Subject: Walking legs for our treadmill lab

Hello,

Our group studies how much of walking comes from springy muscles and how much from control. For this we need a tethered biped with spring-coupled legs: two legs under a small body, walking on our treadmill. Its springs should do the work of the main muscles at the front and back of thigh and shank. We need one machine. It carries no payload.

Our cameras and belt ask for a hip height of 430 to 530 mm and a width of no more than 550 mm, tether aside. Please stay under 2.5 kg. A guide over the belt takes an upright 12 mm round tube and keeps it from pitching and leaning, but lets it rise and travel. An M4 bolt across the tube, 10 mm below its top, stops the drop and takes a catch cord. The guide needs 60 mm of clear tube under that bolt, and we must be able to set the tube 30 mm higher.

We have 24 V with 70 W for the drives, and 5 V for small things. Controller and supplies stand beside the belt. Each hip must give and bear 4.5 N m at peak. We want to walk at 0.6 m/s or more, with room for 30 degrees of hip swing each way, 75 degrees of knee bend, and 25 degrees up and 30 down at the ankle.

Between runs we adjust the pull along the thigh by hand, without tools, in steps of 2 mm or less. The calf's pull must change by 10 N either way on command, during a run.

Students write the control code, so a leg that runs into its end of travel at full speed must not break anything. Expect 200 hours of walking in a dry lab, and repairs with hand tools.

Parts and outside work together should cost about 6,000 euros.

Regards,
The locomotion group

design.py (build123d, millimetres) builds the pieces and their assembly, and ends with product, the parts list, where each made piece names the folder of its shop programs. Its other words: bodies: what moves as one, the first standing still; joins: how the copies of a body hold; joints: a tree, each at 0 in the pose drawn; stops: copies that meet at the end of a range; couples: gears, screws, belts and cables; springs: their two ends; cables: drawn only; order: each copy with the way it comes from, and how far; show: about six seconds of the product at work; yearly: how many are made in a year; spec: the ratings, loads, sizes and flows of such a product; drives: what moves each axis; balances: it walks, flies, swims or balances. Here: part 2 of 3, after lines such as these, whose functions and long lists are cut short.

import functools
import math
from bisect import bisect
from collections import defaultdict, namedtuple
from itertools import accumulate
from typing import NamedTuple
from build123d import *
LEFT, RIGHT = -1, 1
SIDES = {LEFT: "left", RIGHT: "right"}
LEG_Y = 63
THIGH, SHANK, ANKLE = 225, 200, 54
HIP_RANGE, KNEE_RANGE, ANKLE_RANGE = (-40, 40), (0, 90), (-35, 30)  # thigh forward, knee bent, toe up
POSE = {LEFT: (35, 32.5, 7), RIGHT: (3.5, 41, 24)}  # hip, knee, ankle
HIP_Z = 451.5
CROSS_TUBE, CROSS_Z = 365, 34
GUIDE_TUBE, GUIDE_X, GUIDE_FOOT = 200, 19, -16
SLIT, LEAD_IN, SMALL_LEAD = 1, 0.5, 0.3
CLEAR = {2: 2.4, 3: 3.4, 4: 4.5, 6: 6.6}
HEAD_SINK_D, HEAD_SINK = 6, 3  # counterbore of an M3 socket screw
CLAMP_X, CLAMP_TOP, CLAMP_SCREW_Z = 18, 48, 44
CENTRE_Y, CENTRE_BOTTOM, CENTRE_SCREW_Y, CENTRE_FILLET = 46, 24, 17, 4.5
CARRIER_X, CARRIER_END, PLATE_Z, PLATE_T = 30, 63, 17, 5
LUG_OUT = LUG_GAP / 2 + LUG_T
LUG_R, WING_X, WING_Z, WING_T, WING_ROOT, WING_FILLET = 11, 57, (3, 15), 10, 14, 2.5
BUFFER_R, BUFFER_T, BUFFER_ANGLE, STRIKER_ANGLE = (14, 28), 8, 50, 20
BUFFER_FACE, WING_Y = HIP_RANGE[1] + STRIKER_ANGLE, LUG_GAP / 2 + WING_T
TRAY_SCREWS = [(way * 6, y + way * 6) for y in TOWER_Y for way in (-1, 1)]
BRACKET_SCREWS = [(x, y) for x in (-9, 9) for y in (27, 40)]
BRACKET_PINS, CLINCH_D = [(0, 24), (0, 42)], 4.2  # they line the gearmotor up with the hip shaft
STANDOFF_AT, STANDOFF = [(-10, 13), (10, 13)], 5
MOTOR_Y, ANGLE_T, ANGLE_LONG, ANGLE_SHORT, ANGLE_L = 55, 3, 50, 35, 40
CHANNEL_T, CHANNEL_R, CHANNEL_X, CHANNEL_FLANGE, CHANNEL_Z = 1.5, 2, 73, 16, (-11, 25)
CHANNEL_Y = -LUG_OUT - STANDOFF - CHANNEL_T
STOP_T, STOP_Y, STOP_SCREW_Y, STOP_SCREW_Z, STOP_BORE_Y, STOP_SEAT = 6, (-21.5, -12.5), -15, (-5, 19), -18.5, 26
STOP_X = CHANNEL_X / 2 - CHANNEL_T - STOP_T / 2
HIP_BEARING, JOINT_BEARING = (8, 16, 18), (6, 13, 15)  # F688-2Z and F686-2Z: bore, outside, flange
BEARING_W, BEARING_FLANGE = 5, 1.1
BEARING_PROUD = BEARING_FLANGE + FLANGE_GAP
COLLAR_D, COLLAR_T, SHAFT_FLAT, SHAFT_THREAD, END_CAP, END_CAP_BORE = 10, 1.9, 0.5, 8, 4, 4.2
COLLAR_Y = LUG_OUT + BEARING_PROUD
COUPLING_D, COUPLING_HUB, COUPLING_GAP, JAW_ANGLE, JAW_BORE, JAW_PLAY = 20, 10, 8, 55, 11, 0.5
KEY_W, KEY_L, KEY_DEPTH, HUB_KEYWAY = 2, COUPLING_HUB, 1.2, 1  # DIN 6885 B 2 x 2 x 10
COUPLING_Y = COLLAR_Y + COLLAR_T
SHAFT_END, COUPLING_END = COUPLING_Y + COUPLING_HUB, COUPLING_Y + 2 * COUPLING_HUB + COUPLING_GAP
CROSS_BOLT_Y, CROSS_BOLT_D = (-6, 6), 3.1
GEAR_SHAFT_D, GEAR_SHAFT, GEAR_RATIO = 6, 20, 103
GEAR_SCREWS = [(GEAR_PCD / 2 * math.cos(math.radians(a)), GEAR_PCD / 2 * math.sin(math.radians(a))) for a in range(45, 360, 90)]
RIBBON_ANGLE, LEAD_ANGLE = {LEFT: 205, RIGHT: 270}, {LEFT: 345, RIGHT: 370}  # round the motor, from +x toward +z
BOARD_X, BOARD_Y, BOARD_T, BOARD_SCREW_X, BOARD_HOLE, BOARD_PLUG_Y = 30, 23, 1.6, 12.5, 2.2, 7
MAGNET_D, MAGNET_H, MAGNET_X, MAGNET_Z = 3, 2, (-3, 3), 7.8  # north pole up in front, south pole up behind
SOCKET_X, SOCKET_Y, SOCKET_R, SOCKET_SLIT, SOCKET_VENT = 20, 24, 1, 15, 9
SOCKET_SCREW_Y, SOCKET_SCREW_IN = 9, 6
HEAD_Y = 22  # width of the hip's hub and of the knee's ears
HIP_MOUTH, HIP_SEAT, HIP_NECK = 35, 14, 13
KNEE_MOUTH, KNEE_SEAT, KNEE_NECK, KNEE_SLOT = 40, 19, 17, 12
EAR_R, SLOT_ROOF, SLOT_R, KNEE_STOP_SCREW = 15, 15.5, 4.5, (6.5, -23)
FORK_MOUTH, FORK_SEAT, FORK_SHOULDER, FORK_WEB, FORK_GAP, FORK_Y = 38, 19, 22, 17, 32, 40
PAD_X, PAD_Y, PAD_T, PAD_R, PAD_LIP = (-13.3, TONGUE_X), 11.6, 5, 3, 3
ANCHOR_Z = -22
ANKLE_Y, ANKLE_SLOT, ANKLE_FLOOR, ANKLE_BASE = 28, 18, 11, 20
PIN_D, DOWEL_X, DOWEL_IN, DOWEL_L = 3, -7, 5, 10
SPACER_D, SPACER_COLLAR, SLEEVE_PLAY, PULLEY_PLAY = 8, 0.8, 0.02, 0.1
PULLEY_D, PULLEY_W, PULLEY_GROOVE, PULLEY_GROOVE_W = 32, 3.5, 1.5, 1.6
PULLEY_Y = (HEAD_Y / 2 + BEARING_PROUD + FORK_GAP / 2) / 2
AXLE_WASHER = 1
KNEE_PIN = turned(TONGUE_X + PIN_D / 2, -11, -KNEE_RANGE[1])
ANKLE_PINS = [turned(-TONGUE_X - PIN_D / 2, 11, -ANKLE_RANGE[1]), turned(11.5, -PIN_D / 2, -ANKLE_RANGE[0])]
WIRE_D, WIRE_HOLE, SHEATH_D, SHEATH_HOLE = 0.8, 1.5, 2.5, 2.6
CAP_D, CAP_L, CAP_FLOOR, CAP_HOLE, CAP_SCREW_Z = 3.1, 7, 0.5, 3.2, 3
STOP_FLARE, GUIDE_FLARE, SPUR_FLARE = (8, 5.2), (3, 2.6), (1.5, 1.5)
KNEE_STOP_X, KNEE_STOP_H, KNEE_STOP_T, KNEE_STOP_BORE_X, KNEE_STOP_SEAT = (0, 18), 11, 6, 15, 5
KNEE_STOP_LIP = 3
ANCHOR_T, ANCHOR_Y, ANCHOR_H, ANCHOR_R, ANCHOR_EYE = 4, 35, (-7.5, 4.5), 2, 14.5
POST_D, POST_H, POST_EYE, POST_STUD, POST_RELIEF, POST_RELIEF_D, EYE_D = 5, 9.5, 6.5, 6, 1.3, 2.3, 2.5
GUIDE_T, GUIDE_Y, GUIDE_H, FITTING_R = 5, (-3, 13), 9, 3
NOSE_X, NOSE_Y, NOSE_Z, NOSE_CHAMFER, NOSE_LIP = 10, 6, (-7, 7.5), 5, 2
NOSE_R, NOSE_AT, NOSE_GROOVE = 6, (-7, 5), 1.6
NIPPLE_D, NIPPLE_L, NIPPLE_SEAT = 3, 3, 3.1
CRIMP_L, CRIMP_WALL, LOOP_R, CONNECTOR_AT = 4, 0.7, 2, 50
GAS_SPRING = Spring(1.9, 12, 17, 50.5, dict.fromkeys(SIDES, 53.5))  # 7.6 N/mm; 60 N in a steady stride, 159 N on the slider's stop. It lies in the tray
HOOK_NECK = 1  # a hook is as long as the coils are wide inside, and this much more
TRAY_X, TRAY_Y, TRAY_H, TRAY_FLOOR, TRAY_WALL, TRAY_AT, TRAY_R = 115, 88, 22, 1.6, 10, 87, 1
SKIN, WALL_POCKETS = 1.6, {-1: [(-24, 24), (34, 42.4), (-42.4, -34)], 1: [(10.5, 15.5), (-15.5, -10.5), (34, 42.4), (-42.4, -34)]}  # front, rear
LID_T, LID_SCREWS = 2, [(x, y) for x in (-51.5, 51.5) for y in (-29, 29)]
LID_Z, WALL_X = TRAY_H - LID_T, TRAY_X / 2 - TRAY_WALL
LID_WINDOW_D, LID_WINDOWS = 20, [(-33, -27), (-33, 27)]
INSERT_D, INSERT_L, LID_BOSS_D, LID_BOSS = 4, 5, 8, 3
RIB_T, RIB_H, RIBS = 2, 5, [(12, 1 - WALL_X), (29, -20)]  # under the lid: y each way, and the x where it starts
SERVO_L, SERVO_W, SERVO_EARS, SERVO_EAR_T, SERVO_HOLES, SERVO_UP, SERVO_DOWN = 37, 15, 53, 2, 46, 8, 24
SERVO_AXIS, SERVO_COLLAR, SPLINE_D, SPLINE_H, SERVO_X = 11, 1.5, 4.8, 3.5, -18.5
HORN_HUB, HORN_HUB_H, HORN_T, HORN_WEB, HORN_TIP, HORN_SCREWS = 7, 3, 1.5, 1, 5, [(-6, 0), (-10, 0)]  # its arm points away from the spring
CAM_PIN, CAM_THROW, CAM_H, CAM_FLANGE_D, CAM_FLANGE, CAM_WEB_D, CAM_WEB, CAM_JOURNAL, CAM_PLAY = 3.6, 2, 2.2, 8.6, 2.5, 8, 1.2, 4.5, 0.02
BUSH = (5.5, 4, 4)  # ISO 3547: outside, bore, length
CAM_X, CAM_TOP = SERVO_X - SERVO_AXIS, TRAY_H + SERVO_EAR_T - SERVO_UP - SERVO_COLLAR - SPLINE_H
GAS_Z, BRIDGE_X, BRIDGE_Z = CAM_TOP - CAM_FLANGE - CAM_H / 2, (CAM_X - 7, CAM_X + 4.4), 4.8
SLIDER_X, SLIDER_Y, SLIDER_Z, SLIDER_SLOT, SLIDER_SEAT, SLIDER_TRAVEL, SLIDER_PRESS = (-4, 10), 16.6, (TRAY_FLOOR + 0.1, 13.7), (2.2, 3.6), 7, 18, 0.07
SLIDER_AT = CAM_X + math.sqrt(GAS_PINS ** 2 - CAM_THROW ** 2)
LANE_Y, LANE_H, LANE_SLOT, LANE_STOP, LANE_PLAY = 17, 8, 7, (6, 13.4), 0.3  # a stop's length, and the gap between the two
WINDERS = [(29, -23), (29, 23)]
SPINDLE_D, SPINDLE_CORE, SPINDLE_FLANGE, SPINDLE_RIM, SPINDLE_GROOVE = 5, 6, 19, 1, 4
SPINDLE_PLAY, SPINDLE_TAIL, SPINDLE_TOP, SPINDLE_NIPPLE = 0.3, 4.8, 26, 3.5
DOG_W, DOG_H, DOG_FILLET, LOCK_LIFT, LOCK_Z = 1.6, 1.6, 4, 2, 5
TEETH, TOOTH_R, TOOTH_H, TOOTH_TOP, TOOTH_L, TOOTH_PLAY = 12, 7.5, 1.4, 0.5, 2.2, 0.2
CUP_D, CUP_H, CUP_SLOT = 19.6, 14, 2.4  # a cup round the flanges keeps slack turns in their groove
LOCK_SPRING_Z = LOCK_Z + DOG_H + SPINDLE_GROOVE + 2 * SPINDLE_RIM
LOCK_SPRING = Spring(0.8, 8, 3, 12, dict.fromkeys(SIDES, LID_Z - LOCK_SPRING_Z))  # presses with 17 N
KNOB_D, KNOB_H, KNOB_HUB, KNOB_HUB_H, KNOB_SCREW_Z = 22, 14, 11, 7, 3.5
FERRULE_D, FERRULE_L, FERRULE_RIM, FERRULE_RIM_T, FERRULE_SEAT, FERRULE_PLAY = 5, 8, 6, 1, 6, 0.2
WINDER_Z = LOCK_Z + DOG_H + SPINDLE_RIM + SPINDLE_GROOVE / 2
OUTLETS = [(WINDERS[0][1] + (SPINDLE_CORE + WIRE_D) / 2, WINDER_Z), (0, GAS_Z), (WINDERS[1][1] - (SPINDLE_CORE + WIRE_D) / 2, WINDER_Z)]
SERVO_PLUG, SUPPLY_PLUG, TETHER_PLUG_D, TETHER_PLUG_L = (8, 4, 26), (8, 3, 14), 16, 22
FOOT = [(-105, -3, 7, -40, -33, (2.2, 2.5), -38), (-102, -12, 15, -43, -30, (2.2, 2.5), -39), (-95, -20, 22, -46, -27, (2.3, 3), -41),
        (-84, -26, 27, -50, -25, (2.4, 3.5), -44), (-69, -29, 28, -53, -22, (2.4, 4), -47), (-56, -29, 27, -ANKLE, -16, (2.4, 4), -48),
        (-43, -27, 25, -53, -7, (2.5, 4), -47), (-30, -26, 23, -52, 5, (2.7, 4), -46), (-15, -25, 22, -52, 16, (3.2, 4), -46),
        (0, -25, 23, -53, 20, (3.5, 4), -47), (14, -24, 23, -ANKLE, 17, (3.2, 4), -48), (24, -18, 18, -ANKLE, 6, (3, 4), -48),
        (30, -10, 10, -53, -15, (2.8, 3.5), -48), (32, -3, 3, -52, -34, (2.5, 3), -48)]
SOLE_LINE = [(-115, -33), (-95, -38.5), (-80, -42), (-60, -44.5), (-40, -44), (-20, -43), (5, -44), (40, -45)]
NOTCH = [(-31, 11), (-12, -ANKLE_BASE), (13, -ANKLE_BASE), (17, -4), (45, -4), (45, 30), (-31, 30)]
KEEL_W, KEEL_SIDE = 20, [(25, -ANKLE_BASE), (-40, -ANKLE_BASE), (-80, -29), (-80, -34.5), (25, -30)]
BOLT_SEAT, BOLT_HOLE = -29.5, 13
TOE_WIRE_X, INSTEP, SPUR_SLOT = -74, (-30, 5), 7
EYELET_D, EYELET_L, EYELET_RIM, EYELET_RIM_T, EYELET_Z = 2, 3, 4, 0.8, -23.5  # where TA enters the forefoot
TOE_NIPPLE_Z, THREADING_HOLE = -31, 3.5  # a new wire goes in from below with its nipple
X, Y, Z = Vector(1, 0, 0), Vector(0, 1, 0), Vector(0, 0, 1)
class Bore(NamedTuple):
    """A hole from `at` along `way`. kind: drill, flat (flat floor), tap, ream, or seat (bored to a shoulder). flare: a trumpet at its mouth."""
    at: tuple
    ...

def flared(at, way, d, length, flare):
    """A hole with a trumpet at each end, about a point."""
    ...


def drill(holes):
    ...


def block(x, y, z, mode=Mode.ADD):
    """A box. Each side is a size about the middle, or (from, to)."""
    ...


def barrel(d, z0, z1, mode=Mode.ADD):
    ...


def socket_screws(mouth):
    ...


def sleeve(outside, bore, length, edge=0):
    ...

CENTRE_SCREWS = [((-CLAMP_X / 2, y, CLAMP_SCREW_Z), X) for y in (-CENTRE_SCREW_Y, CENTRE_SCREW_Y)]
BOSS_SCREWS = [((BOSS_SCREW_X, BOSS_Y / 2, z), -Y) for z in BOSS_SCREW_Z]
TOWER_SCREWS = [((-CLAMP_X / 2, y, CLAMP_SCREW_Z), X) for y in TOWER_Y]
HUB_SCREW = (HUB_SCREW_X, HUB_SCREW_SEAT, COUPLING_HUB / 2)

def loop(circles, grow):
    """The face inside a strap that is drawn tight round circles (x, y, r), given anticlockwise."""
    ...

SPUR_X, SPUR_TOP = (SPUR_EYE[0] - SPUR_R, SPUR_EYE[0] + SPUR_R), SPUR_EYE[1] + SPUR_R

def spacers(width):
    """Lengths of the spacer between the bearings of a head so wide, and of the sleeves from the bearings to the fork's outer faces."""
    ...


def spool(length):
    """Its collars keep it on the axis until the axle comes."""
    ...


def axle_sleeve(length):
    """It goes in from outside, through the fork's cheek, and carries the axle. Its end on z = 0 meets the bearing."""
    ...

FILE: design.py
def make_ankle_spacer():
    return spool(spacers(ANKLE_Y)[0])


def make_ankle_sleeve():
    return axle_sleeve(spacers(ANKLE_Y)[1])


def make_knee_pulley():
    """It runs free on its spacer."""
    with BuildPart() as pulley:
        Cylinder(PULLEY_D / 2, PULLEY_W)
        chamfer(pulley.edges().filter_by(GeomType.CIRCLE), SMALL_LEAD)
        Cylinder(PULLEY_D / 2, PULLEY_GROOVE_W, mode=Mode.SUBTRACT)
        Cylinder(PULLEY_D / 2 - PULLEY_GROOVE, PULLEY_GROOVE_W)
        drill([Bore((0, 0, PULLEY_W / 2), -Z, SPACER_D + PULLEY_PLAY, PULLEY_W, "ream", True, SMALL_LEAD)])
    return pulley.part


def make_stop_pad():
    with BuildPart() as pad:
        block(PAD_X, PAD_Y, (0, PAD_T))
        fillet(pad.edges().filter_by(Axis.Z).group_by(Axis.X)[0], PAD_R)
    return pad.part


# ================================================================ tendon fittings
def knee_stop_holes(side):
    lip = KNEE_STOP_T / 2 + KNEE_STOP_LIP
    return [Bore((KNEE_STOP_BORE_X, 0, KNEE_STOP_H / 2), -Z, CAP_HOLE, KNEE_STOP_SEAT, "flat", lead=SMALL_LEAD),
            Bore((KNEE_STOP_BORE_X, 0, -KNEE_STOP_H / 2), Z, WIRE_HOLE, KNEE_STOP_H - KNEE_STOP_SEAT, through=True, flare=STOP_FLARE),
            Bore((KNEE_STOP_SCREW[0], KNEE_STOP_T / 2, 0), -Y, CLEAR[3], KNEE_STOP_T, through=True),
            Bore((KNEE_STOP_BORE_X, -side * lip, CAP_SCREW_Z), side * Y, 3, lip - 0.5, "tap")]


def knee_sheath_stop(side):
    """Its lip lies on the knee block's back and keeps it from turning. The set screw for the sheath's cap goes in through the lip."""
    with BuildPart() as stop:
        block(KNEE_STOP_X, KNEE_STOP_T, KNEE_STOP_H)
        fillet(stop.edges().filter_by(Axis.Y).group_by(Axis.X)[0], FITTING_R)
        block((SOCKET_X / 2, KNEE_STOP_X[1]), (0, -side * (KNEE_STOP_T / 2 + KNEE_STOP_LIP)), KNEE_STOP_H)
        drill(knee_stop_holes(side))
    return stop.part


def make_left_knee_sheath_stop():
    return knee_sheath_stop(LEFT)


def make_right_knee_sheath_stop():
    return knee_sheath_stop(RIGHT)


ANCHOR_HOLES = [hole for way in (-1, 1) for hole in (
    Bore((way * SOCKET_SCREW_Y, 0, ANCHOR_T), -Z, CLEAR[3], ANCHOR_T, through=True),
    Bore((way * ANCHOR_EYE, ANCHOR_H[1], ANCHOR_T / 2), -Y, WIRE_HOLE, ANCHOR_H[1] - ANCHOR_H[0], through=True, lead=SMALL_LEAD))]


def make_anchor_plate():
    """RF and TA run straight through it, from edge to edge, and end in nipples."""
    with BuildPart() as plate:
        block(ANCHOR_Y, ANCHOR_H, (0, ANCHOR_T))
        fillet(plate.edges().filter_by(Axis.Z), ANCHOR_R)
        drill(ANCHOR_HOLES)
    return plate.part


POST_HOLE = Bore((POST_D / 2, 0, POST_EYE), -X, EYE_D, POST_D, through=True, lead=LEAD_IN)


def make_cable_post():
    """BF's loop is crimped through its eye, which holds the wire clear of the knee block's ear. Its M3 stud lies under z = 0."""
    with BuildPart() as post:
        barrel(POST_D, 0, POST_H)
        barrel(POST_RELIEF_D, -POST_RELIEF, 0)
        barrel(3, -POST_STUD, -POST_RELIEF)
        ends = post.edges().filter_by(GeomType.CIRCLE).sort_by(Axis.Z)
        chamfer([ends[0], ends[-1]], LEAD_IN)
        drill([POST_HOLE])
    return post.part


GUIDE_HOLES = [*flared((0, 0, 0), Z, WIRE_HOLE, GUIDE_H, GUIDE_FLARE), Bore((GUIDE_T / 2, SOCKET_SCREW_Y, 0), -X, CLEAR[3], GUIDE_T, through=True)]


def make_cable_guide():
    """It stands behind the ankle, and keeps GAS off the fork."""
    with BuildPart() as guide:
        block(GUIDE_T, GUIDE_Y, GUIDE_H)
        fillet(guide.edges().filter_by(Axis.X).group_by(Axis.Y)[-1], FITTING_R)
        drill(GUIDE_HOLES)
    return guide.part


NOSE_MOUTH = Bore((0, 0, NOSE_Z[1]), -Z, NOSE_GROOVE, GUIDE_FLARE[1], through=True, flare=GUIDE_FLARE)
NOSE_LIP_Z = (NOSE_Z[0], FORK_WEB + ANCHOR_Z)


def ta_guide_hole(side):
    return Bore((0, -side * SOCKET_SCREW_Y, 0), -X, CLEAR[3], GUIDE_T, through=True)


def ta_guide(side):
    """The fork's face shuts the rope into its groove. Its lip lies under the fork's web, where it takes the rope's lift and keeps the guide from turning."""
    with BuildPart() as guide:
        block((-GUIDE_T, 0), (0, -side * GUIDE_Y[1]), GUIDE_H)
        fillet(guide.edges().filter_by(Axis.X).group_by(Axis.Y)[-1 if side == LEFT else 0], FITTING_R)
        with BuildSketch(Plane.XZ) as nose:
            with Locations((0, NOSE_Z[0])):
                Rectangle(NOSE_X, NOSE_Z[1] - NOSE_Z[0], align=(Align.MAX, Align.MIN))
            chamfer(nose.vertices().group_by(Axis.X)[0].sort_by(Axis.Y)[0], NOSE_CHAMFER)
            fillet(nose.vertices().group_by(Axis.X)[0].sort_by(Axis.Y)[-1], FITTING_R)
        extrude(amount=NOSE_Y / 2, both=True)
        block((0, NOSE_LIP), NOSE_Y, NOSE_LIP_Z)
        with BuildSketch(Plane.XZ):
            with Locations(NOSE_AT):
                Circle(2 * NOSE_X)
                Circle(NOSE_R, mode=Mode.SUBTRACT)
        extrude(amount=NOSE_GROOVE / 2, both=True, mode=Mode.SUBTRACT)
        drill([NOSE_MOUTH, ta_guide_hole(side)])
    return guide.part


def make_left_ta_guide():
    return ta_guide(LEFT)


def make_right_ta_guide():
    return ta_guide(RIGHT)


def make_wire_connector():
    """A brass sleeve whose two screws pinch the wires."""
    with BuildPart() as connector:
        barrel(4.5, -5, 5)
        with Locations(Plane.YZ):
            with Locations((0, -2.5), (0, 2.5)):
                barrel(2.5, 0, 4)
                barrel(3.8, 3.5, 5)
        barrel(WIRE_HOLE, -5, 5, Mode.SUBTRACT)
    return connector.part


def make_sheath_cap():
    """Its floor lies on z = 0."""
    with BuildPart() as cap:
        barrel(CAP_D, 0, CAP_L)
        chamfer(cap.edges().sort_by(Axis.Z)[0], SMALL_LEAD)
        barrel(SHEATH_D, CAP_FLOOR, CAP_L, Mode.SUBTRACT)
        barrel(WIRE_HOLE, 0, CAP_FLOOR, Mode.SUBTRACT)
    return cap.part


def make_nipple():
    return sleeve(NIPPLE_D, WIRE_D + 0.1, NIPPLE_L)


def make_crimp_sleeve():
    with BuildPart() as crimp:
        with BuildSketch():
            SlotCenterToCenter(WIRE_D, WIRE_D + 2 * CRIMP_WALL)
            SlotCenterToCenter(WIRE_D, WIRE_D + 0.1, mode=Mode.SUBTRACT)
        extrude(amount=CRIMP_L)
    return crimp.part


def make_spring(size, side):
    wire, inside, length = size.wire, size.outside - 2 * size.wire, size.fitted[side]
    hook = inside + HOOK_NECK
    with BuildPart() as spring:
        with BuildSketch(Plane.XZ):
            with Locations((0, length / 2)):
                SlotOverall(length, inside + wire, rotation=90)
                SlotOverall(length - wire, inside, rotation=90, mode=Mode.SUBTRACT)
        extrude(amount=wire / 2, both=True)
        barrel(size.outside, hook, length - hook)
        barrel(inside, hook, length - hook, Mode.SUBTRACT)
    return spring.part


def make_winder_spring():
    return sleeve(LOCK_SPRING.outside, LOCK_SPRING.outside - 2 * LOCK_SPRING.wire, LOCK_SPRING.fitted[LEFT])


# ================================================================ adjuster trays, about the middle of their underside
# The towers stand unevenly under the tray, and the floor takes a left or a right carrier.
TRAY_HOLES = [(x, LEG_Y + y - TRAY_AT) for x, y in TRAY_SCREWS]
TRAY_HOLES += [(-x, -y) for x, y in TRAY_HOLES]


def ratchet_tooth(way):
    """It stands beside a dog that lies along +x, on its +y (1) or -y (-1) side, and turns its steep face to it."""
    face = DOG_W / 2 + TOOTH_PLAY
    with BuildPart() as tooth:
        with BuildSketch(Plane.YZ.offset(TOOTH_R)):
            Polygon(*[(way * (face + y), LOCK_Z + z) for y, z in ((0, 0), (TOOTH_L, 0), (TOOTH_TOP, TOOTH_H), (0, TOOTH_H))][::way], align=None)
        extrude(amount=CUP_D / 2 - TOOTH_R)
    return tooth.part


def make_tray():
    with BuildPart() as tray:
        with BuildSketch():
            RectangleRounded(TRAY_X, TRAY_Y, TRAY_R)
        extrude(amount=LID_Z)
        block(2 * WALL_X, TRAY_Y, (TRAY_FLOOR, LID_Z), Mode.SUBTRACT)
        for way, pockets in WALL_POCKETS.items():
            for y in pockets:
                block((way * (WALL_X + SKIN), way * (TRAY_X / 2 - SKIN)), y, (TRAY_FLOOR, LID_Z), Mode.SUBTRACT)

        front, rear = SLIDER_AT + SLIDER_X[0], SLIDER_AT + SLIDER_X[1] + SLIDER_TRAVEL
        block(2 * WALL_X, LANE_Y + 2 * SKIN, (0, LANE_H))
        block((-WALL_X, rear), LANE_Y, (TRAY_FLOOR, LID_Z), Mode.SUBTRACT)
        for way in (-1, 1):
            block((front - LANE_STOP[0], front), (way * LANE_STOP[1] / 2, way * LANE_Y / 2), (0, LANE_H))
        block(BRIDGE_X, LANE_Y, (0, BRIDGE_Z))
        block((BRIDGE_X[1], front + SLIDER_TRAVEL), LANE_SLOT, (0, TRAY_FLOOR), Mode.SUBTRACT)  # for the spring's coils
        drill([Bore((CAM_X, 0, BRIDGE_Z), -Z, BUSH[0], BUSH[2], "flat"), Bore((CAM_X, 0, 0), Z, BUSH[1] + LEAD_IN, BRIDGE_Z, through=True)])

        for (x, y), (outlet, _) in zip(WINDERS, OUTLETS[::2]):
            block((x, WALL_X), (y - SKIN / 2, y + SKIN / 2), (0, CUP_H))
            with Locations((x, y)):
                barrel(CUP_D + 2 * SKIN, 0, CUP_H)
                barrel(CUP_D, LOCK_Z, CUP_H, Mode.SUBTRACT)
                with PolarLocations(0, TEETH):
                    add(ratchet_tooth(1 if y > 0 else -1))
            block((x, WALL_X), (outlet - CUP_SLOT / 2, outlet + CUP_SLOT / 2), (LOCK_Z + DOG_H + SPINDLE_RIM, CUP_H), Mode.SUBTRACT)
        drill([Bore((x, y, LID_Z), -Z, INSERT_D, INSERT_L + 2, "flat") for x, y in LID_SCREWS])
        drill([Bore((x, y, 0), Z, CLEAR[3], TRAY_FLOOR, through=True) for x, y in TRAY_HOLES])
        drill([Bore((x, y, 0), Z, SPINDLE_D + SPINDLE_PLAY, LOCK_Z, through=True, lead=SMALL_LEAD) for x, y in WINDERS])
        drill([Bore((TRAY_X / 2, y, z), -X, FERRULE_D, TRAY_X / 2 - rear, through=True) for y, z in OUTLETS])
    return tray.part


SERVO_SCREWS = [SERVO_X - SERVO_HOLES / 2, SERVO_X + SERVO_HOLES / 2]


def make_tray_lid():
    with BuildPart() as lid:
        with BuildSketch():
            RectangleRounded(TRAY_X, TRAY_Y, TRAY_R)
            with Locations(*LID_WINDOWS):
                Circle(LID_WINDOW_D / 2, mode=Mode.SUBTRACT)
            with Locations((SERVO_X, 0)):
                Rectangle(SERVO_L + 0.6, SERVO_W + 0.6, mode=Mode.SUBTRACT)
            with Locations(*LID_SCREWS):
                Circle(CLEAR[3] / 2, mode=Mode.SUBTRACT)
            with Locations(*WINDERS):
                Circle((SPINDLE_D + SPINDLE_PLAY) / 2, mode=Mode.SUBTRACT)
        extrude(amount=LID_T)
        with Locations(*[(x, 0) for x in SERVO_SCREWS]):
            barrel(LID_BOSS_D, -LID_BOSS, 0)
            barrel(INSERT_D, -LID_BOSS, LID_T, Mode.SUBTRACT)
        for y, start in RIBS:
            with Locations((0, -y), (0, y)):
                block((start, WALL_X - 1), RIB_T, (-RIB_H, 0))
        block((SLIDER_AT + SLIDER_X[0], WALL_X - 1), RIB_T, (SLIDER_Z[1] + LANE_PLAY - LID_Z, 0))  # holds the slider down
    return lid.part


def make_servo_case():
    """The ears' underside lies on z = 0, and the output stands on the z axis."""
    with BuildPart() as case:
        with Locations((SERVO_AXIS, 0)):
            block(SERVO_L, SERVO_W, (-SERVO_DOWN, SERVO_UP))
            fillet(case.edges().filter_by(Axis.Z), 1)
        with BuildSketch(Plane.XY.offset(-3), Plane.XY.offset(4 - SERVO_DOWN)):  # seams of the three-part case
            with Locations((SERVO_AXIS, 0)):
                Rectangle(SERVO_L, SERVO_W)
                RectangleRounded(SERVO_L - 0.5, SERVO_W - 0.5, 1, mode=Mode.SUBTRACT)
        extrude(amount=0.3, mode=Mode.SUBTRACT)
        with BuildSketch():
            with Locations((SERVO_AXIS, 0)):
                RectangleRounded(SERVO_EARS, SERVO_W, 2)
                with GridLocations(SERVO_HOLES, 0, 2, 1):
                    Circle(CLEAR[3] / 2, mode=Mode.SUBTRACT)
        extrude(amount=SERVO_EAR_T)
        with Locations((SERVO_AXIS, 0, -SERVO_DOWN)):
            with GridLocations(SERVO_L - 5, SERVO_W - 5, 2, 2):  # the case screws' wells
                barrel(3, 0, 1, Mode.SUBTRACT)
        barrel(11, SERVO_UP, SERVO_UP + SERVO_COLLAR)
        barrel(SPLINE_D + 0.1, SERVO_UP - 4, SERVO_UP + SERVO_COLLAR, Mode.SUBTRACT)
    return case.part


SPLINE_TOP = SERVO_UP + SERVO_COLLAR + SPLINE_H


def make_servo_output():
    with BuildPart() as output:
        barrel(SPLINE_D, SERVO_UP - 4, SPLINE_TOP)  # 25-tooth spline
        chamfer(output.edges().sort_by(Axis.Z)[-1], SMALL_LEAD)
        barrel(2, SPLINE_TOP - 5, SPLINE_TOP, Mode.SUBTRACT)
    return output.part


CAM_PILOT = Bore((0, 0, 0), -Z, HORN_HUB + 0.1, HORN_WEB + 0.2, "flat")
CAM_HOLES = [Bore((x, y, 0), -Z, 2, CAM_FLANGE, "tap", True) for x, y in HORN_SCREWS]
CAM_FOOT = -CAM_FLANGE - CAM_H - CAM_WEB


def horn_arm(hub):
    return loop([(0, 0, hub / 2), (*HORN_SCREWS[-1], HORN_TIP / 2)], 0)


def make_servo_horn():
    """The face for the eccentric lies on z = 0."""
    with BuildPart() as horn:
        extrude(horn_arm(HORN_HUB), amount=HORN_T, dir=Z)
        barrel(HORN_HUB, -HORN_WEB, HORN_HUB_H)
        barrel(SPLINE_D, 0, HORN_HUB_H, Mode.SUBTRACT)  # 25-tooth spline
        with Locations((0, 0), *HORN_SCREWS):
            barrel(2.2, -HORN_WEB, HORN_T, Mode.SUBTRACT)
    return horn.part


def make_servo_eccentric():
    """It hangs under the horn, from z = 0. Its web just passes the hook, and lies so close over the bush that the horn stays on its spline."""
    with BuildPart() as cam:
        barrel(BUSH[1] - CAM_PLAY, CAM_FOOT - CAM_JOURNAL, CAM_FOOT)
        chamfer(cam.edges().sort_by(Axis.Z)[0], LEAD_IN)
        barrel(CAM_WEB_D, CAM_FOOT, CAM_FOOT + CAM_WEB)
        with Locations((0, CAM_THROW)):
            barrel(CAM_PIN, CAM_FOOT + CAM_WEB, -CAM_FLANGE)
        extrude(horn_arm(CAM_FLANGE_D), amount=CAM_FLANGE, dir=-Z)
        drill([CAM_PILOT, *CAM_HOLES])
    return cam.part


SLIDER_HOLES = [Bore((SLIDER_X[0], 0, GAS_Z), X, NIPPLE_SEAT, SLIDER_SEAT - SLIDER_X[0], "flat"),
                Bore((SLIDER_SEAT, 0, GAS_Z), X, WIRE_HOLE, SLIDER_X[1] - SLIDER_SEAT, through=True),
                Bore((0, 0, SLIDER_Z[1]), -Z, PIN_D - SLIDER_PRESS, SLIDER_Z[1] - SLIDER_Z[0], "ream", True, SMALL_LEAD)]


def make_gas_slider():
    """About its pin, at the tray's heights. The nipple goes in from the front, then the hook, and the pin shuts both in."""
    with BuildPart() as slider:
        block(SLIDER_X, SLIDER_Y, SLIDER_Z)
        fillet(slider.edges().filter_by(Axis.Z).group_by(Axis.X)[-1], SOCKET_R)
        block((SLIDER_X[0], SLIDER_SLOT[1]), SLIDER_Y, (GAS_Z - SLIDER_SLOT[0] / 2, GAS_Z + SLIDER_SLOT[0] / 2), Mode.SUBTRACT)
        drill(SLIDER_HOLES)
    return slider.part


SPINDLE_SEAT, SPINDLE_SHOULDER, SPINDLE_FLAT_Z = LOCK_SPRING_Z - LOCK_Z, LID_Z - LOCK_LIFT - LOCK_Z, TRAY_H - LOCK_Z + 1
SPINDLE_HOLES = [Bore((SPINDLE_CORE / 2, 0, WINDER_Z - LOCK_Z), -X, NIPPLE_SEAT, SPINDLE_NIPPLE, "flat"),
                 Bore((SPINDLE_CORE / 2 - SPINDLE_NIPPLE, 0, WINDER_Z - LOCK_Z), -X, WIRE_HOLE, SPINDLE_CORE - SPINDLE_NIPPLE, through=True)]


def make_winder_spindle():
    """Its cross lies on z = 0, and the wire's nipple in its core. The spring sits on its upper flange, and its shoulder meets the lid when it is pulled."""
    with BuildPart() as spindle:
        barrel(SPINDLE_D, -SPINDLE_TAIL, SPINDLE_TOP)
        chamfer(spindle.edges().filter_by(GeomType.CIRCLE), LEAD_IN)
        with BuildSketch() as cross:
            for angle in (0, 90):
                Rectangle(SPINDLE_FLANGE, DOG_W, angle)
            fillet([v for v in cross.vertices() if math.hypot(v.X, v.Y) < DOG_W], DOG_FILLET)
            Circle(SPINDLE_FLANGE / 2, mode=Mode.INTERSECT)
        extrude(amount=DOG_H)
        barrel(SPINDLE_CORE, DOG_H, SPINDLE_SHOULDER)
        for z in (DOG_H, SPINDLE_SEAT - SPINDLE_RIM):
            barrel(SPINDLE_FLANGE, z, z + SPINDLE_RIM)
        block((SPINDLE_D / 2 - SHAFT_FLAT, SPINDLE_D), SPINDLE_D, (SPINDLE_FLAT_Z, SPINDLE_TOP), Mode.SUBTRACT)
        drill(SPINDLE_HOLES)
    return spindle.part


KNOB_Z = TRAY_H + 0.5


def make_knob():
    with BuildPart() as knob:
        with BuildSketch(Plane.XY.offset(KNOB_HUB_H)) as star:
            Circle(KNOB_D / 2)
            with PolarLocations(KNOB_D * 0.58, 6):
                Circle(KNOB_D * 0.16, mode=Mode.SUBTRACT)
            fillet(star.vertices(), 1.5)
        extrude(amount=KNOB_H - KNOB_HUB_H)
        fillet(knob.faces().sort_by(Axis.Z)[-1].edges(), 1)
        barrel(KNOB_HUB, 0, KNOB_HUB_H)
        barrel(SPINDLE_D + 0.03, 0, LOCK_Z + SPINDLE_TOP - KNOB_Z, Mode.SUBTRACT)
        drill([Bore((KNOB_HUB / 2, 0, KNOB_SCREW_Z), -X, 3, KNOB_HUB / 2, "tap", True)])
    return knob.part


def make_ferrule():
    """Its rim's underside lies on z = 0."""
    with BuildPart() as ferrule:
        barrel(FERRULE_D - FERRULE_PLAY, FERRULE_RIM_T - FERRULE_L, 0)
        chamfer(ferrule.edges().sort_by(Axis.Z)[0], 0.3)
        barrel(FERRULE_RIM, 0, FERRULE_RIM_T)
        drill([Bore((0, 0, FERRULE_RIM_T), -Z, CAP_HOLE, FERRULE_SEAT, "flat", lead=SMALL_LEAD), Bore((0, 0, FERRULE_RIM_T), -Z, WIRE_HOLE, FERRULE_L, through=True)])
    return ferrule.part


def plug(width, thick, length):
    """A flat keyed plug, along z."""
    with BuildPart() as body:
        block(width, thick, length)
        chamfer(body.edges().filter_by(Axis.Z).group_by(Axis.Y)[-1], thick / 4)
    return body.part

def make_tether_plug():
    """Along z, with the leads' end on z = 0"""
    with BuildPart() as body:
        barrel(TETHER_PLUG_D - 2, 0, TETHER_PLUG_L)
        barrel(TETHER_PLUG_D, TETHER_PLUG_L - 8, TETHER_PLUG_L)
        chamfer(body.edges().filter_by(GeomType.CIRCLE).group_by(SortBy.RADIUS)[-1], LEAD_IN)
        barrel(TETHER_PLUG_D - 4, TETHER_PLUG_L - 6, TETHER_PLUG_L, Mode.SUBTRACT)
        block((TETHER_PLUG_D / 2 - 3, TETHER_PLUG_D / 2 - 1.5), 2, (TETHER_PLUG_L - 6, TETHER_PLUG_L))
    return body.part


# ================================================================ feet
def section(x, y0, y1, z0, z1, above, below, mid):
    """The foot's outline across x. Both halves lean in a little from the widest line, as draft."""
    y, half, edges = (y0 + y1) / 2, (y1 - y0) / 2, []
    for high, power in ((z1 - mid, above), (z0 - mid, below)):
        lean = min(0.05 * abs(high), 0.5 * half)
        turns = [k * math.pi / 400 for k in range(401)]
        rise = [math.sin(t) ** (2 / power) if 0 < k < 400 else 0 for k, t in enumerate(turns)]
        fine = [Vector(x, y + (half - lean * r) * math.copysign(abs(math.cos(t)) ** (2 / power), math.cos(t)), mid + high * r) for t, r in zip(turns, rise)]
        run = [0, *accumulate((b - a).length for a, b in zip(fine, fine[1:]))]
        spots = [(bisect(run, s := run[-1] * k / 12) - 1, s) for k in range(1, 12)]
        points = [fine[0], *(fine[i] + (fine[i + 1] - fine[i]) * ((s - run[i]) / (run[i + 1] - run[i])) for i, s in spots), fine[-1]]
        ways = [Vector(0, -lean, way * high).normalized() * (run[-1] / 12) for way in (1, -1)]
        edges.append(Edge.make_spline(points, ways, parameters=list(range(13)), scale=False))
    return Wire(edges)


def even(rows, count):
    """Rows at even steps, on curves that pass through the given ones and never overshoot them."""
    flat = [(*r[:5], *r[5], r[6]) for r in rows]
    steps = [math.hypot(b[0] - a[0], max(abs(v - u) for u, v in zip(a[1:5], b[1:5]))) for a, b in zip(flat, flat[1:])]
    rates = [[(v - u) / h for u, v in zip(a, b)] for a, b, h in zip(flat, flat[1:], steps)]
    slopes = [rates[0], *([2 * p * q / (p + q) if p * q > 0 else 0 for p, q in zip(a, b)] for a, b in zip(rates, rates[1:])), rates[-1]]
    for i in range(count):
        s, k = i * sum(steps) / (count - 1), 0
        while k < len(steps) - 1 and s > steps[k]:
            s, k = s - steps[k], k + 1
        t, h = s / steps[k], steps[k]
        yield [(1 + 2 * t) * (1 - t) ** 2 * a + t * (1 - t) ** 2 * h * p + t * t * (3 - 2 * t) * b + t * t * (t - 1) * h * q
               for a, b, p, q in zip(flat[k], flat[k + 1], slopes[k], slopes[k + 1])]


@functools.cache
def last(side):
    """The whole foot as one solid, before the ankle's notch is cut."""
    shape = Solid.make_loft([section(*row) for row in even(FOOT, 26)])
    return shape if side == LEFT else shape.mirror(Plane.XZ)


def across(points, width):
    """A side outline, extruded across the foot."""
    with BuildPart() as part:
        with BuildSketch(Plane.XZ):
            Polygon(*points, align=None)
        extrude(amount=width / 2, both=True)
    return part.part


def under_sole_line():
    (toe, toe_z), (heel, heel_z) = SOLE_LINE[0], SOLE_LINE[-1]
    with BuildPart() as room:
        with BuildSketch(Plane.XZ):
            with BuildLine():
                Spline(*SOLE_LINE)
                Polyline((heel, heel_z), (heel, -2 * ANKLE), (toe, -2 * ANKLE), (toe, toe_z))
            make_face()
        extrude(amount=ANKLE, both=True)
    return room.part


FOOT_HOLES = [Bore((0, 0, BOLT_SEAT), -Z, BOLT_HOLE, ANKLE, through=True), Bore((0, 0, BOLT_SEAT), Z, CLEAR[6], -ANKLE_BASE - BOLT_SEAT, through=True),
              Bore((TOE_WIRE_X, 0, TOE_NIPPLE_Z), -Z, THREADING_HOLE, ANKLE, through=True), Bore((TOE_WIRE_X, 0, TOE_NIPPLE_Z), Z, WIRE_HOLE, ANKLE, through=True),
              Bore((TOE_WIRE_X, 0, EYELET_Z), Z, EYELET_RIM + 0.2, ANKLE, through=True), Bore((TOE_WIRE_X, 0, EYELET_Z), -Z, EYELET_D + 0.1, EYELET_L + 0.2, "flat"),
              Bore((DOWEL_X, 0, -ANKLE_BASE), -Z, PIN_D + 0.1, DOWEL_L - DOWEL_IN + 0.5, "flat")]


def foot_upper(side):
    """With the cushion in its heel"""
    with BuildPart() as upper:
        add(last(side))
        for room in (under_sole_line(), across(NOTCH, 2 * ANKLE), across(KEEL_SIDE, KEEL_W)):
            add(room, mode=Mode.SUBTRACT)
        block((0, SPUR_X[1] + LEAD_IN), SPUR_SLOT, (-ANKLE_BASE, 0), Mode.SUBTRACT)
        drill(FOOT_HOLES)
    return upper.part


def foot_sole(side):
    with BuildPart() as sole:
        add(last(side))
        add(under_sole_line(), mode=Mode.INTERSECT)
        drill(FOOT_HOLES)
    return sole.part


def make_left_foot_upper():
    return foot_upper(LEFT)


def make_right_foot_upper():
    return foot_upper(RIGHT)


def make_left_sole():
    return foot_sole(LEFT)


def make_right_sole():
    return foot_sole(RIGHT)


def make_keel():
    with BuildPart() as keel:
        add(across(KEEL_SIDE, KEEL_W))
        drill(FOOT_HOLES)
    return keel.part


def make_eyelet():
    """Its rim's underside lies on z = 0."""
    with BuildPart() as eyelet:
        barrel(EYELET_RIM, 0, EYELET_RIM_T)
        barrel(EYELET_D, -EYELET_L, 0)
        barrel(WIRE_HOLE, -EYELET_L, EYELET_RIM_T, Mode.SUBTRACT)
        fillet(eyelet.faces().sort_by(Axis.Z)[-1].edges(), 0.6)
    return eyelet.part


# ================================================================ standard parts
def screw(d, length, head, high, key, crown):
    with BuildPart() as part:
        barrel(head, 0, high)
        fillet(part.edges().sort_by(Axis.Z)[-1], crown)
        barrel(d, -length, 0)
        chamfer(part.edges().sort_by(Axis.Z)[0], 0.12 * d)
        with BuildSketch(Plane.XY.offset(high)):
            if key:
                RegularPolygon(key / 2, 6, major_radius=False)
            else:
                Rectangle(d, d / 4)
                Rectangle(d / 4, d)
        extrude(amount=-0.55 * high, mode=Mode.SUBTRACT)
    return part.part


def socket_screw(d, length):
    """ISO 4762"""
    head, key = {3: (5.5, 2.5), 4: (7, 3), 6: (10, 5)}[d]
    return screw(d, length, head, d, key, 0.1 * d)


def pan_screw(d, length):
    """ISO 7045"""
    head, high = {2: (4, 1.6), 3: (5.6, 2.4)}[d]
    return screw(d, length, head, high, 0, 0.55 * high)


def set_screw(d, length):
    """ISO 4026"""
    with BuildPart() as part:
        barrel(d, -length, 0)
        chamfer(part.edges().sort_by(Axis.Z)[0], 0.12 * d)
        with BuildSketch():
            RegularPolygon(d / 4, 6, major_radius=False)
        extrude(amount=-d / 2, mode=Mode.SUBTRACT)
    return part.part


def hex_nut(d, flats, high, collar=0):
    """ISO 4032, or ISO 10511 with its collar."""
    with BuildPart() as part:
        with BuildSketch():
            RegularPolygon(flats / 2, 6, major_radius=False)
        extrude(amount=high)
        if collar:
            barrel(flats - 0.4, 0, high + collar)
        barrel(d, 0, high + collar, Mode.SUBTRACT)
    return part.part


def make_clinch_nut():
    with BuildPart() as nut:
        barrel(6.3, 0, 1.5)
        barrel(CLINCH_D, -0.9, 0)
        barrel(3, -0.9, 1.5, Mode.SUBTRACT)
    return nut.part


def dowel(length):
    """ISO 8734"""
    with BuildPart() as part:
        barrel(PIN_D, 0, length)
        chamfer(part.edges().filter_by(GeomType.CIRCLE), 0.3)
    return part.part


def make_insert():
    with BuildPart() as insert:
        barrel(INSERT_D, -INSERT_L, 0)
        barrel(3, -INSERT_L, 0, Mode.SUBTRACT)
    return insert.part


def make_magnet():
    with BuildPart() as magnet:
        barrel(MAGNET_D, 0, MAGNET_H)
    return magnet.part


# ================================================================ where each copy goes, in the order of assembly
AT, BODIES, JOINS, ORDER = defaultdict(list), defaultdict(list, pelvis=[]), [], []
JOINTS, STOPS, COUPLES, DRIVES, SPRINGS, CABLES = [], [], [], [], [], []
PELVIS = Pos(0, 0, HIP_Z)


def facing(at, way, x=None):
    """The place at a point whose z axis points that way."""
    return Location(Plane(tuple(at), x_dir=x, z_dir=way))


def point(frame, *at):
    return (frame * Pos(*at)).position


def heading(frame, way):
    return point(frame, *way) - frame.position


def copy_of(piece, body, place):
    AT[piece].append(place)
    BODIES[body].append(f"{piece}-{len(AT[piece])}")
    return BODIES[body][-1]


def step(steps, copies, way=None, travel=30):
    steps.append({"put": copies} if way is None else {"put": copies, "from": way, "travel": travel})


def put(steps, piece, body, place, way=Z, travel=30):
    """Fits one copy, which comes from `way` in its own coordinates."""
    name = copy_of(piece, body, place)
    step(steps, [name], heading(place, way) if steps else None, travel)
    return name


def put_group(steps, name, group, way, travel):
    steps.append({"group": name, "steps": group})
    step(steps, ["@" + name], way, travel)


def tie_on(piece, place, round_what=None, body="pelvis"):
    """A cable tie, round a piece or only on cables."""
    name = copy_of(piece, body, place)
    ORDER.append({"put": [name], "in_place": "tied"})
    if round_what:
        JOINS.append([name, round_what, "tie"])


def frames(side):
    """The thigh's frames at hip and knee, the shank's at knee and ankle, and the foot's."""
    hip, knee, ankle = POSE[side]
    thigh = PELVIS * Pos(0, side * LEG_Y, 0) * Rot(0, hip, 0)
    thigh_end = thigh * Pos(0, 0, -THIGH)
    shank = thigh_end * Rot(0, -knee, 0)
    shank_end = shank * Pos(0, 0, -SHANK)
    return thigh, thigh_end, shank, shank_end, shank_end * Rot(0, ankle, 0)


def carrier_frame(side):
    return PELVIS * Pos(0, side * LEG_Y, 0) * Rot(0, 0, 180 if side == LEFT else 0)


def tray_frame(side):
    return PELVIS * Pos(0, side * TRAY_AT, CLAMP_TOP)


def motor_frame(side):
    """On the gearhead's face; x, y and z as the pelvis has them."""
    return PELVIS * Pos(0, side * (LEG_Y + MOTOR_Y), 0)


def hinge(name, on, moves, frame, axis, limits=None, now=0, **more):
    JOINTS.append({"name": name, "type": "hinge", "on": on, "moves": moves, "at": frame.position, "axis": axis, **more})
    if limits:
        JOINTS[-1]["range"] = [limit - now for limit in limits]


def fit_bearing(steps, kind, housing, inner_body, outer_body, place):
    rings = [copy_of(f"{kind} bearing inner ring", inner_body, place), copy_of(f"{kind} bearing outer ring", outer_body, place)]
    step(steps, rings, heading(place, Z), 10)
    JOINS.append([rings[1], housing, "press"])


def close_clamp(steps, body, frame, screws, clamp, tube):
    for at, way in screws:
        put(steps, "Screw M3x12", body, frame * facing(Vector(at) + way * HEAD_SINK, -way))
    JOINS.append([clamp, tube, "clamp"])


def close_socket(body, frame, mouth, clamp, tube):
    for at in socket_screws(mouth):
        put(ORDER, "Screw M3x16", body, frame * facing(at, X))
    JOINS.append([clamp, tube, "clamp"])


def fit_centre():
    cross = put(ORDER, "Cross tube", "pelvis", PELVIS * facing((0, -CROSS_TUBE / 2, CROSS_Z), Y))
    clamp = put(ORDER, "Centre clamp", "pelvis", PELVIS, Y, CROSS_TUBE / 2 + CENTRE_Y)
    close_clamp(ORDER, "pelvis", PELVIS, CENTRE_SCREWS, clamp, cross)
    guide = put(ORDER, "Guide tube", "pelvis", PELVIS * Pos(GUIDE_X, 0, GUIDE_FOOT), Z, 80)
    close_clamp(ORDER, "pelvis", PELVIS, BOSS_SCREWS, clamp, guide)
    return cross


def fit_hub(steps, piece, body, place, shaft, bore):
    """A key, a hub of the coupling over it, and the screw that clamps the hub."""
    put(steps, "Key", body, place * facing((bore / 2 - KEY_DEPTH, 0, COUPLING_HUB / 2), X, Z), Z, 5)
    JOINS.append([put(steps, piece, body, place, Z, 20), shaft, "clamp"])
    put(steps, "Hub screw", body, place * facing(HUB_SCREW, Y), Z, 15)


def fit_drive(steps, side, outward, carrier, shaft):
    """Gearmotor, bracket and coupling. outward: the thigh's frame at the hip, with z pointing away from the pelvis."""
    name, frame = SIDES[side], carrier_frame(side)
    thigh, rotor = f"{name} thigh", f"{name} rotor"
    face = frame * facing((0, MOTOR_Y, 0), -Y, X)
    inward = lambda z: outward * facing((0, 0, z), -Z, side * Y)
    ribbon = motor_frame(side) * Rot(0, -RIBBON_ANGLE[side], 0) * facing((0, 0, 0), -side * Y, X)
    fit_hub(steps, "Coupling hip hub", thigh, outward * Pos(0, 0, COUPLING_Y), shaft, HIP_BEARING[0])
    put(steps, "Coupling spider", thigh, outward * Pos(0, 0, SHAFT_END), Z, 15)
    angle = []
    bracket = put(angle, "Motor bracket", "pelvis", frame)
    JOINS.extend([put(angle, "Clinch nut M3", "pelvis", frame * facing((x, y, PLATE_Z - ANGLE_T), -Z), Z, 10), bracket, "press"] for x, y in BRACKET_SCREWS)
    unit = [copy_of("Gearhead", "pelvis", face), copy_of("Gearhead shaft", thigh, inward(MOTOR_Y)), copy_of("Motor can", "pelvis", face),
            copy_of("Motor rotor", rotor, face), copy_of("Encoder", "pelvis", face), copy_of("Encoder ribbon", "pelvis", ribbon)]
    drive = [{"put": unit}]
    put_group(drive, f"{name} motor bracket", angle, -side * Y, 30)
    for x, z in GEAR_SCREWS:
        put(drive, "Screw M3x8", "pelvis", frame * facing((x, MOTOR_Y - ANGLE_T, z), -Y))
    fit_hub(drive, "Coupling motor hub", thigh, inward(COUPLING_END), unit[1], GEAR_SHAFT_D)
    put_group(steps, f"{name} drive", drive, side * Y, 50)
    JOINS.extend([put(steps, "Pin 3x8", "pelvis", frame * Pos(x, y, PLATE_Z - ANGLE_T), Z, 40), carrier, "press"] for x, y in BRACKET_PINS)
    for x, y in BRACKET_SCREWS:
        put(steps, "Screw M3x10", "pelvis", frame * Pos(x, y, PLATE_Z + PLATE_T))
    hinge(f"{name} motor", "pelvis", rotor, face, Y)
    COUPLES.append({"follows": f"{name} motor", "drive": f"{name} hip", "ratio": GEAR_RATIO, "between": [unit[3], unit[1]], "unit": True})
    # 50 mN m x 103 x 0.7 rated; the driver's current limit keeps the peak to the gearhead's; 5500 rpm / 103
    DRIVES.append({"joint": f"{name} hip", "by": [unit[2], unit[3]], "rated": 3.6, "peak": 4.5, "speed": 320})


def fit_hip(side, cross):
    name, frame, leg, steps = SIDES[side], carrier_frame(side), frames(side)[0], []
    thigh, outward = f"{name} thigh", leg * facing((0, 0, 0), side * Y, side * X)
    carrier = put(steps, "Hip carrier", "pelvis", frame)
    buffers = [put(steps, "Hip buffer", "pelvis", PELVIS * facing((0, side * (LEG_Y - WING_Y + WING_T / 2) + way * BUFFER_T / 2, 0), -way * Y, way * X), way * side * Z, 15)
               for way in (1, -1)]
    JOINS.extend([buffer, carrier, "glue"] for buffer in buffers)
    board = PELVIS * facing((0, side * LEG_Y, PLATE_Z), -Z, X)
    put(steps, "Index board", "pelvis", board, Z, 40)
    for x in (-BOARD_SCREW_X, BOARD_SCREW_X):
        put(steps, "Pan screw M2x6", "pelvis", board * Pos(x, 0, BOARD_T), Z, 40)
    hub = []
    head = put(hub, f"{name.title()} hip block", thigh, leg)
    JOINS.extend([put(hub, "Index magnet", thigh, leg * Pos(x, 0, MAGNET_Z)), head, "glue"] for x in MAGNET_X)
    put_group(steps, f"{name} hip block", hub, heading(leg, -Z), 45)
    for way in (-Y, Y):
        put(steps, "Hip spacer", thigh, leg * facing(way * HEAD_Y / 2, way), Z, 12)
        fit_bearing(steps, "Hip", carrier, thigh, "pelvis", leg * facing(way * (COLLAR_Y - BEARING_W), way))
    shaft = put(steps, "Hip shaft", thigh, outward, Z, 60)
    JOINS.append([head, shaft, "clamp"])
    end = outward * facing((0, 0, -COLLAR_Y), -Z)
    put(steps, "Hip end cap", thigh, end)
    put(steps, "Screw M4x10", thigh, end * Pos(0, 0, END_CAP))
    for y in CROSS_BOLT_Y:
        put(steps, "Screw M3x25", thigh, leg * facing((SOCKET_X / 2, y, 0), X), Z, 40)
        put(steps, "Lock nut M3", thigh, leg * facing((-SOCKET_X / 2, y, 0), -X, Y), Z, 10)
    fit_drive(steps, side, outward, carrier, shaft)
    channel = []
    put(channel, "Tendon bracket", "pelvis", frame)
    for way in (-1, 1):
        put(channel, "Hip sheath stop", "pelvis", frame * Pos(way * STOP_X, 0, 0), Y)
        for z in STOP_SCREW_Z:
            put(channel, "Pan screw M3x8", "pelvis", frame * facing((way * CHANNEL_X / 2, STOP_SCREW_Y, z), way * X))
    for x, z in STANDOFF_AT:
        put(steps, "Standoff", "pelvis", frame * facing((x, -LUG_OUT, z), -Y))
    put_group(steps, f"{name} tendon bracket", channel, -side * Y, 30)
    for x, z in STANDOFF_AT:
        put(steps, "Screw M3x12", "pelvis", frame * facing((x, CHANNEL_Y, z), -Y))
    put_group(ORDER, f"{name} hip", steps, side * Y, CROSS_TUBE / 2)
    close_clamp(ORDER, "pelvis", frame, TOWER_SCREWS, carrier, cross)
    hinge(f"{name} hip", "pelvis", thigh, leg, Y, HIP_RANGE, POSE[side][0])
    STOPS.extend({"joint": f"{name} hip", "at": at - POSE[side][0], "between": [head, buffer]} for at, buffer in zip(HIP_RANGE, buffers))
    return head


def fit_head(steps, head, frame, width, spacer, body, shank):
    """The two bearings of a knee or an ankle, and the spacer between them."""
    half = spacers(width)[0] / 2
    fit_bearing(steps, "Joint", head, shank, body, frame * facing(-Y * half, -Y))
    put(steps, spacer, shank, frame * facing(-Y * half, Y))
    fit_bearing(steps, "Joint", head, shank, body, frame * facing(Y * half, Y))


def fit_axle(frame, shank, width, sleeve):
    for way in (-Y, Y):
        put(ORDER, sleeve, shank, frame * facing(way * (width / 2 + BEARING_PROUD), way), Z, 15)
    put(ORDER, "Axle", shank, frame * facing((0, 0, 0), Y), Z, 60)
    for way in (-Y, Y):
        put(ORDER, "Axle washer", shank, frame * facing(way * FORK_Y / 2, way), Z, 12)
        put(ORDER, "Axle nut", shank, frame * facing(way * (FORK_Y / 2 + AXLE_WASHER), way), Z, 12)


def fit_foot(side, frame):
    name, steps = SIDES[side], []
    foot, shank = f"{name} foot", f"{name} shank"
    keel, upper, sole = (copy_of(piece, foot, frame) for piece in ("Keel", f"{name.title()} foot upper", f"{name.title()} sole"))
    step(steps, [keel, upper, sole])
    JOINS.append([put(steps, "Eyelet", foot, frame * Pos(TOE_WIRE_X, 0, EYELET_Z), Z, 15), upper, "glue"])
    head = []
    ankle = put(head, f"{name.title()} ankle piece", foot, frame)
    pins = [put(head, "Pin 3x28", foot, frame * facing((x, -ANKLE_Y / 2, z), Y), Z, 35) for x, z in ANKLE_PINS]
    peg = put(head, "Pin 3x10", foot, frame * facing((DOWEL_X, 0, DOWEL_IN - ANKLE_BASE), -Z), Z, 15)
    fit_head(head, ankle, frame, ANKLE_Y, "Ankle spacer", foot, shank)
    put_group(steps, f"{name} ankle piece", head, heading(frame, Z), 45)
    put(steps, "Washer M6", foot, frame * facing((0, 0, BOLT_SEAT), -Z))
    put(steps, "Screw M6x20", foot, frame * facing((0, 0, BOLT_SEAT - 1.6), -Z), Z, 45)
    JOINS.extend([pin, ankle, "press"] for pin in (*pins, peg))
    return steps, pins


def fit_leg(side, hip_head):
    name, (hip, thigh_end, knee, shank_end, ankle) = SIDES[side], frames(side)
    thigh, shank, foot = (f"{name} {link}" for link in ("thigh", "shank", "foot"))
    upper_tube = put(ORDER, "Thigh tube", thigh, hip * facing((0, 0, -HIP_SEAT), -Z))
    close_socket(thigh, hip, HIP_MOUTH, hip_head, upper_tube)

    head, socket_up = [], thigh_end * Rot(180, 0, 0)
    knee_block = put(head, "Knee block", thigh, socket_up)
    pin = put(head, "Pin 3x22", thigh, thigh_end * facing((KNEE_PIN[0], -HEAD_Y / 2, KNEE_PIN[1]), Y))
    fit_head(head, knee_block, thigh_end, HEAD_Y, "Knee spacer", thigh, shank)
    pad = put(head, "Stop pad", thigh, thigh_end, -Z)
    JOINS.extend([[pad, knee_block, "glue"], [pin, knee_block, "press"]])
    put_group(ORDER, f"{name} knee block", head, heading(hip, -Z), 30)
    close_socket(thigh, socket_up, KNEE_MOUTH, knee_block, upper_tube)

    knee_fork = put(ORDER, "Joint fork", shank, knee, -Z, 40)
    for way in (-1, 1):
        put(ORDER, "Knee pulley", shank, knee * facing((0, way * PULLEY_Y, 0), Y, X), -X, 40)
    fit_axle(knee, shank, HEAD_Y, "Pulley spacer")
    lower_tube = put(ORDER, "Shank tube", shank, knee * facing((0, 0, -FORK_SEAT), -Z))
    close_socket(shank, knee, FORK_MOUTH, knee_fork, lower_tube)
    fork_down = shank_end * Rot(0, 180, 0)
    ankle_fork = put(ORDER, "Joint fork", shank, fork_down, Z)
    close_socket(shank, fork_down, FORK_MOUTH, ankle_fork, lower_tube)

    put(ORDER, f"{name.title()} knee sheath stop", thigh, thigh_end * Pos(0, side * (SOCKET_Y + KNEE_STOP_T) / 2, -KNEE_STOP_SCREW[1]), side * Y)
    put(ORDER, "Screw M3x12", thigh, socket_up * facing((KNEE_STOP_SCREW[0], -side * (SOCKET_Y / 2 + KNEE_STOP_T), KNEE_STOP_SCREW[1]), -side * Y))
    put(ORDER, "Anchor plate", shank, knee * facing((-SOCKET_X / 2, 0, ANCHOR_Z), -X, -Y))
    for y in (-SOCKET_SCREW_Y, SOCKET_SCREW_Y):
        put(ORDER, "Pan screw M3x10", shank, knee * facing((-SOCKET_X / 2 - ANCHOR_T, y, ANCHOR_Z), -X))
    put(ORDER, "Cable post", shank, knee * facing((SOCKET_X / 2, -side * SOCKET_SCREW_Y, ANCHOR_Z), X, Y))
    put(ORDER, "Pan screw M3x6", shank, knee * facing((SOCKET_X / 2, side * SOCKET_SCREW_Y, ANCHOR_Z), X))  # in the thread that takes the other leg's post
    put(ORDER, f"{name.title()} TA guide", shank, shank_end * Pos(-SOCKET_X / 2, 0, -ANCHOR_Z), -X)
    put(ORDER, "Cable guide", shank, shank_end * Pos((SOCKET_X + GUIDE_T) / 2, 0, -ANCHOR_Z) * Rot(0 if side == LEFT else 180, 0, 0), X)
    for way in (-1, 1):
        put(ORDER, "Pan screw M3x10", shank, shank_end * facing((way * (SOCKET_X / 2 + GUIDE_T), -side * SOCKET_SCREW_Y, -ANCHOR_Z), way * X))

    steps, ankle_pins = fit_foot(side, ankle)
    put_group(ORDER, foot, steps, heading(shank_end, -Z), 40)
    fit_axle(shank_end, shank, ANKLE_Y, "Ankle sleeve")

    _, bent, raised = POSE[side]
    # Neither joint has a drive. Each runs through its whole range only while its foot is off the ground.
    hinge(f"{name} knee", thigh, shank, knee, -Y, KNEE_RANGE, bent, lifted=True)
    hinge(f"{name} ankle", shank, foot, ankle, Y, ANKLE_RANGE, raised, lifted=True)
    STOPS.extend({"joint": f"{name} knee", "at": at - bent, "between": [knee_fork, stop]} for at, stop in zip(KNEE_RANGE, (pad, pin)))
    STOPS.extend({"joint": f"{name} ankle", "at": at - raised, "between": [ankle_fork, stop]} for at, stop in zip(ANKLE_RANGE, ankle_pins[::-1]))


def fit_preloader(steps, side):
    """The GAS spring between the servo's eccentric and the slider. They go into the tray as one, the slider drawn back over its stops."""
    name, frame, group, horn = SIDES[side], tray_frame(side), [], []
    cam_body, slider_body = f"{name} eccentric", f"{name} slider"
    cam, place = frame * Pos(CAM_X, 0, CAM_TOP), frame * Pos(SLIDER_AT, 0, 0)
    slider = put(group, "GAS slider", slider_body, place)
    put(group, "Nipple", slider_body, place * facing((SLIDER_SEAT, 0, GAS_Z), -X), Z, 20)
    pin, length = point(cam, 0, CAM_THROW, GAS_Z - CAM_TOP), GAS_SPRING.fitted[side]
    way = (point(place, 0, 0, GAS_Z) - pin).normalized()
    hook = pin - way * (CAM_PIN + GAS_SPRING.wire) / 2
    spring = put(group, "GAS spring", "pelvis", facing(hook, way, Z.cross(way)), -Z, 15)
    JOINS.append([put(group, "Pin 3x10", slider_body, place * Pos(0, 0, GAS_Z - DOWEL_L / 2), Z, 15), slider, "press"])
    put(horn, "Servo eccentric", cam_body, cam)
    hub = put(horn, "Servo horn", cam_body, cam)
    for x, y in HORN_SCREWS:
        put(horn, "Pan screw M2x4", cam_body, cam * Pos(x, y, HORN_T))
    opening = hook + way * (GAS_SPRING.wire / 2 + CAM_WEB_D / 2 + 0.1)  # here the web passes the hook
    group += [{"group": cam_body, "steps": horn}, {"put": ["@" + cam_body], "path": [opening - point(cam, 0, 0, GAS_Z - CAM_TOP), Z * 20]}]
    put_group(steps, f"{name} preloader", group, Z, 30)
    # Its length is counted from the pin's centre, which keeps its place in the hook.
    SPRINGS.append({"copy": spring, "from": [cam_body, pin], "to": [slider_body, pin + way * length]})
    hinge(f"{name} servo", "pelvis", cam_body, cam, Z, (-90, 90))
    # Knee and ankle draw the slider back by its wire.
    JOINTS.append({"name": slider_body, "type": "slide", "on": "pelvis", "moves": slider_body, "at": point(place, 0, 0, GAS_Z), "axis": X, "range": [0, SLIDER_TRAVEL]})
    return hub, slider
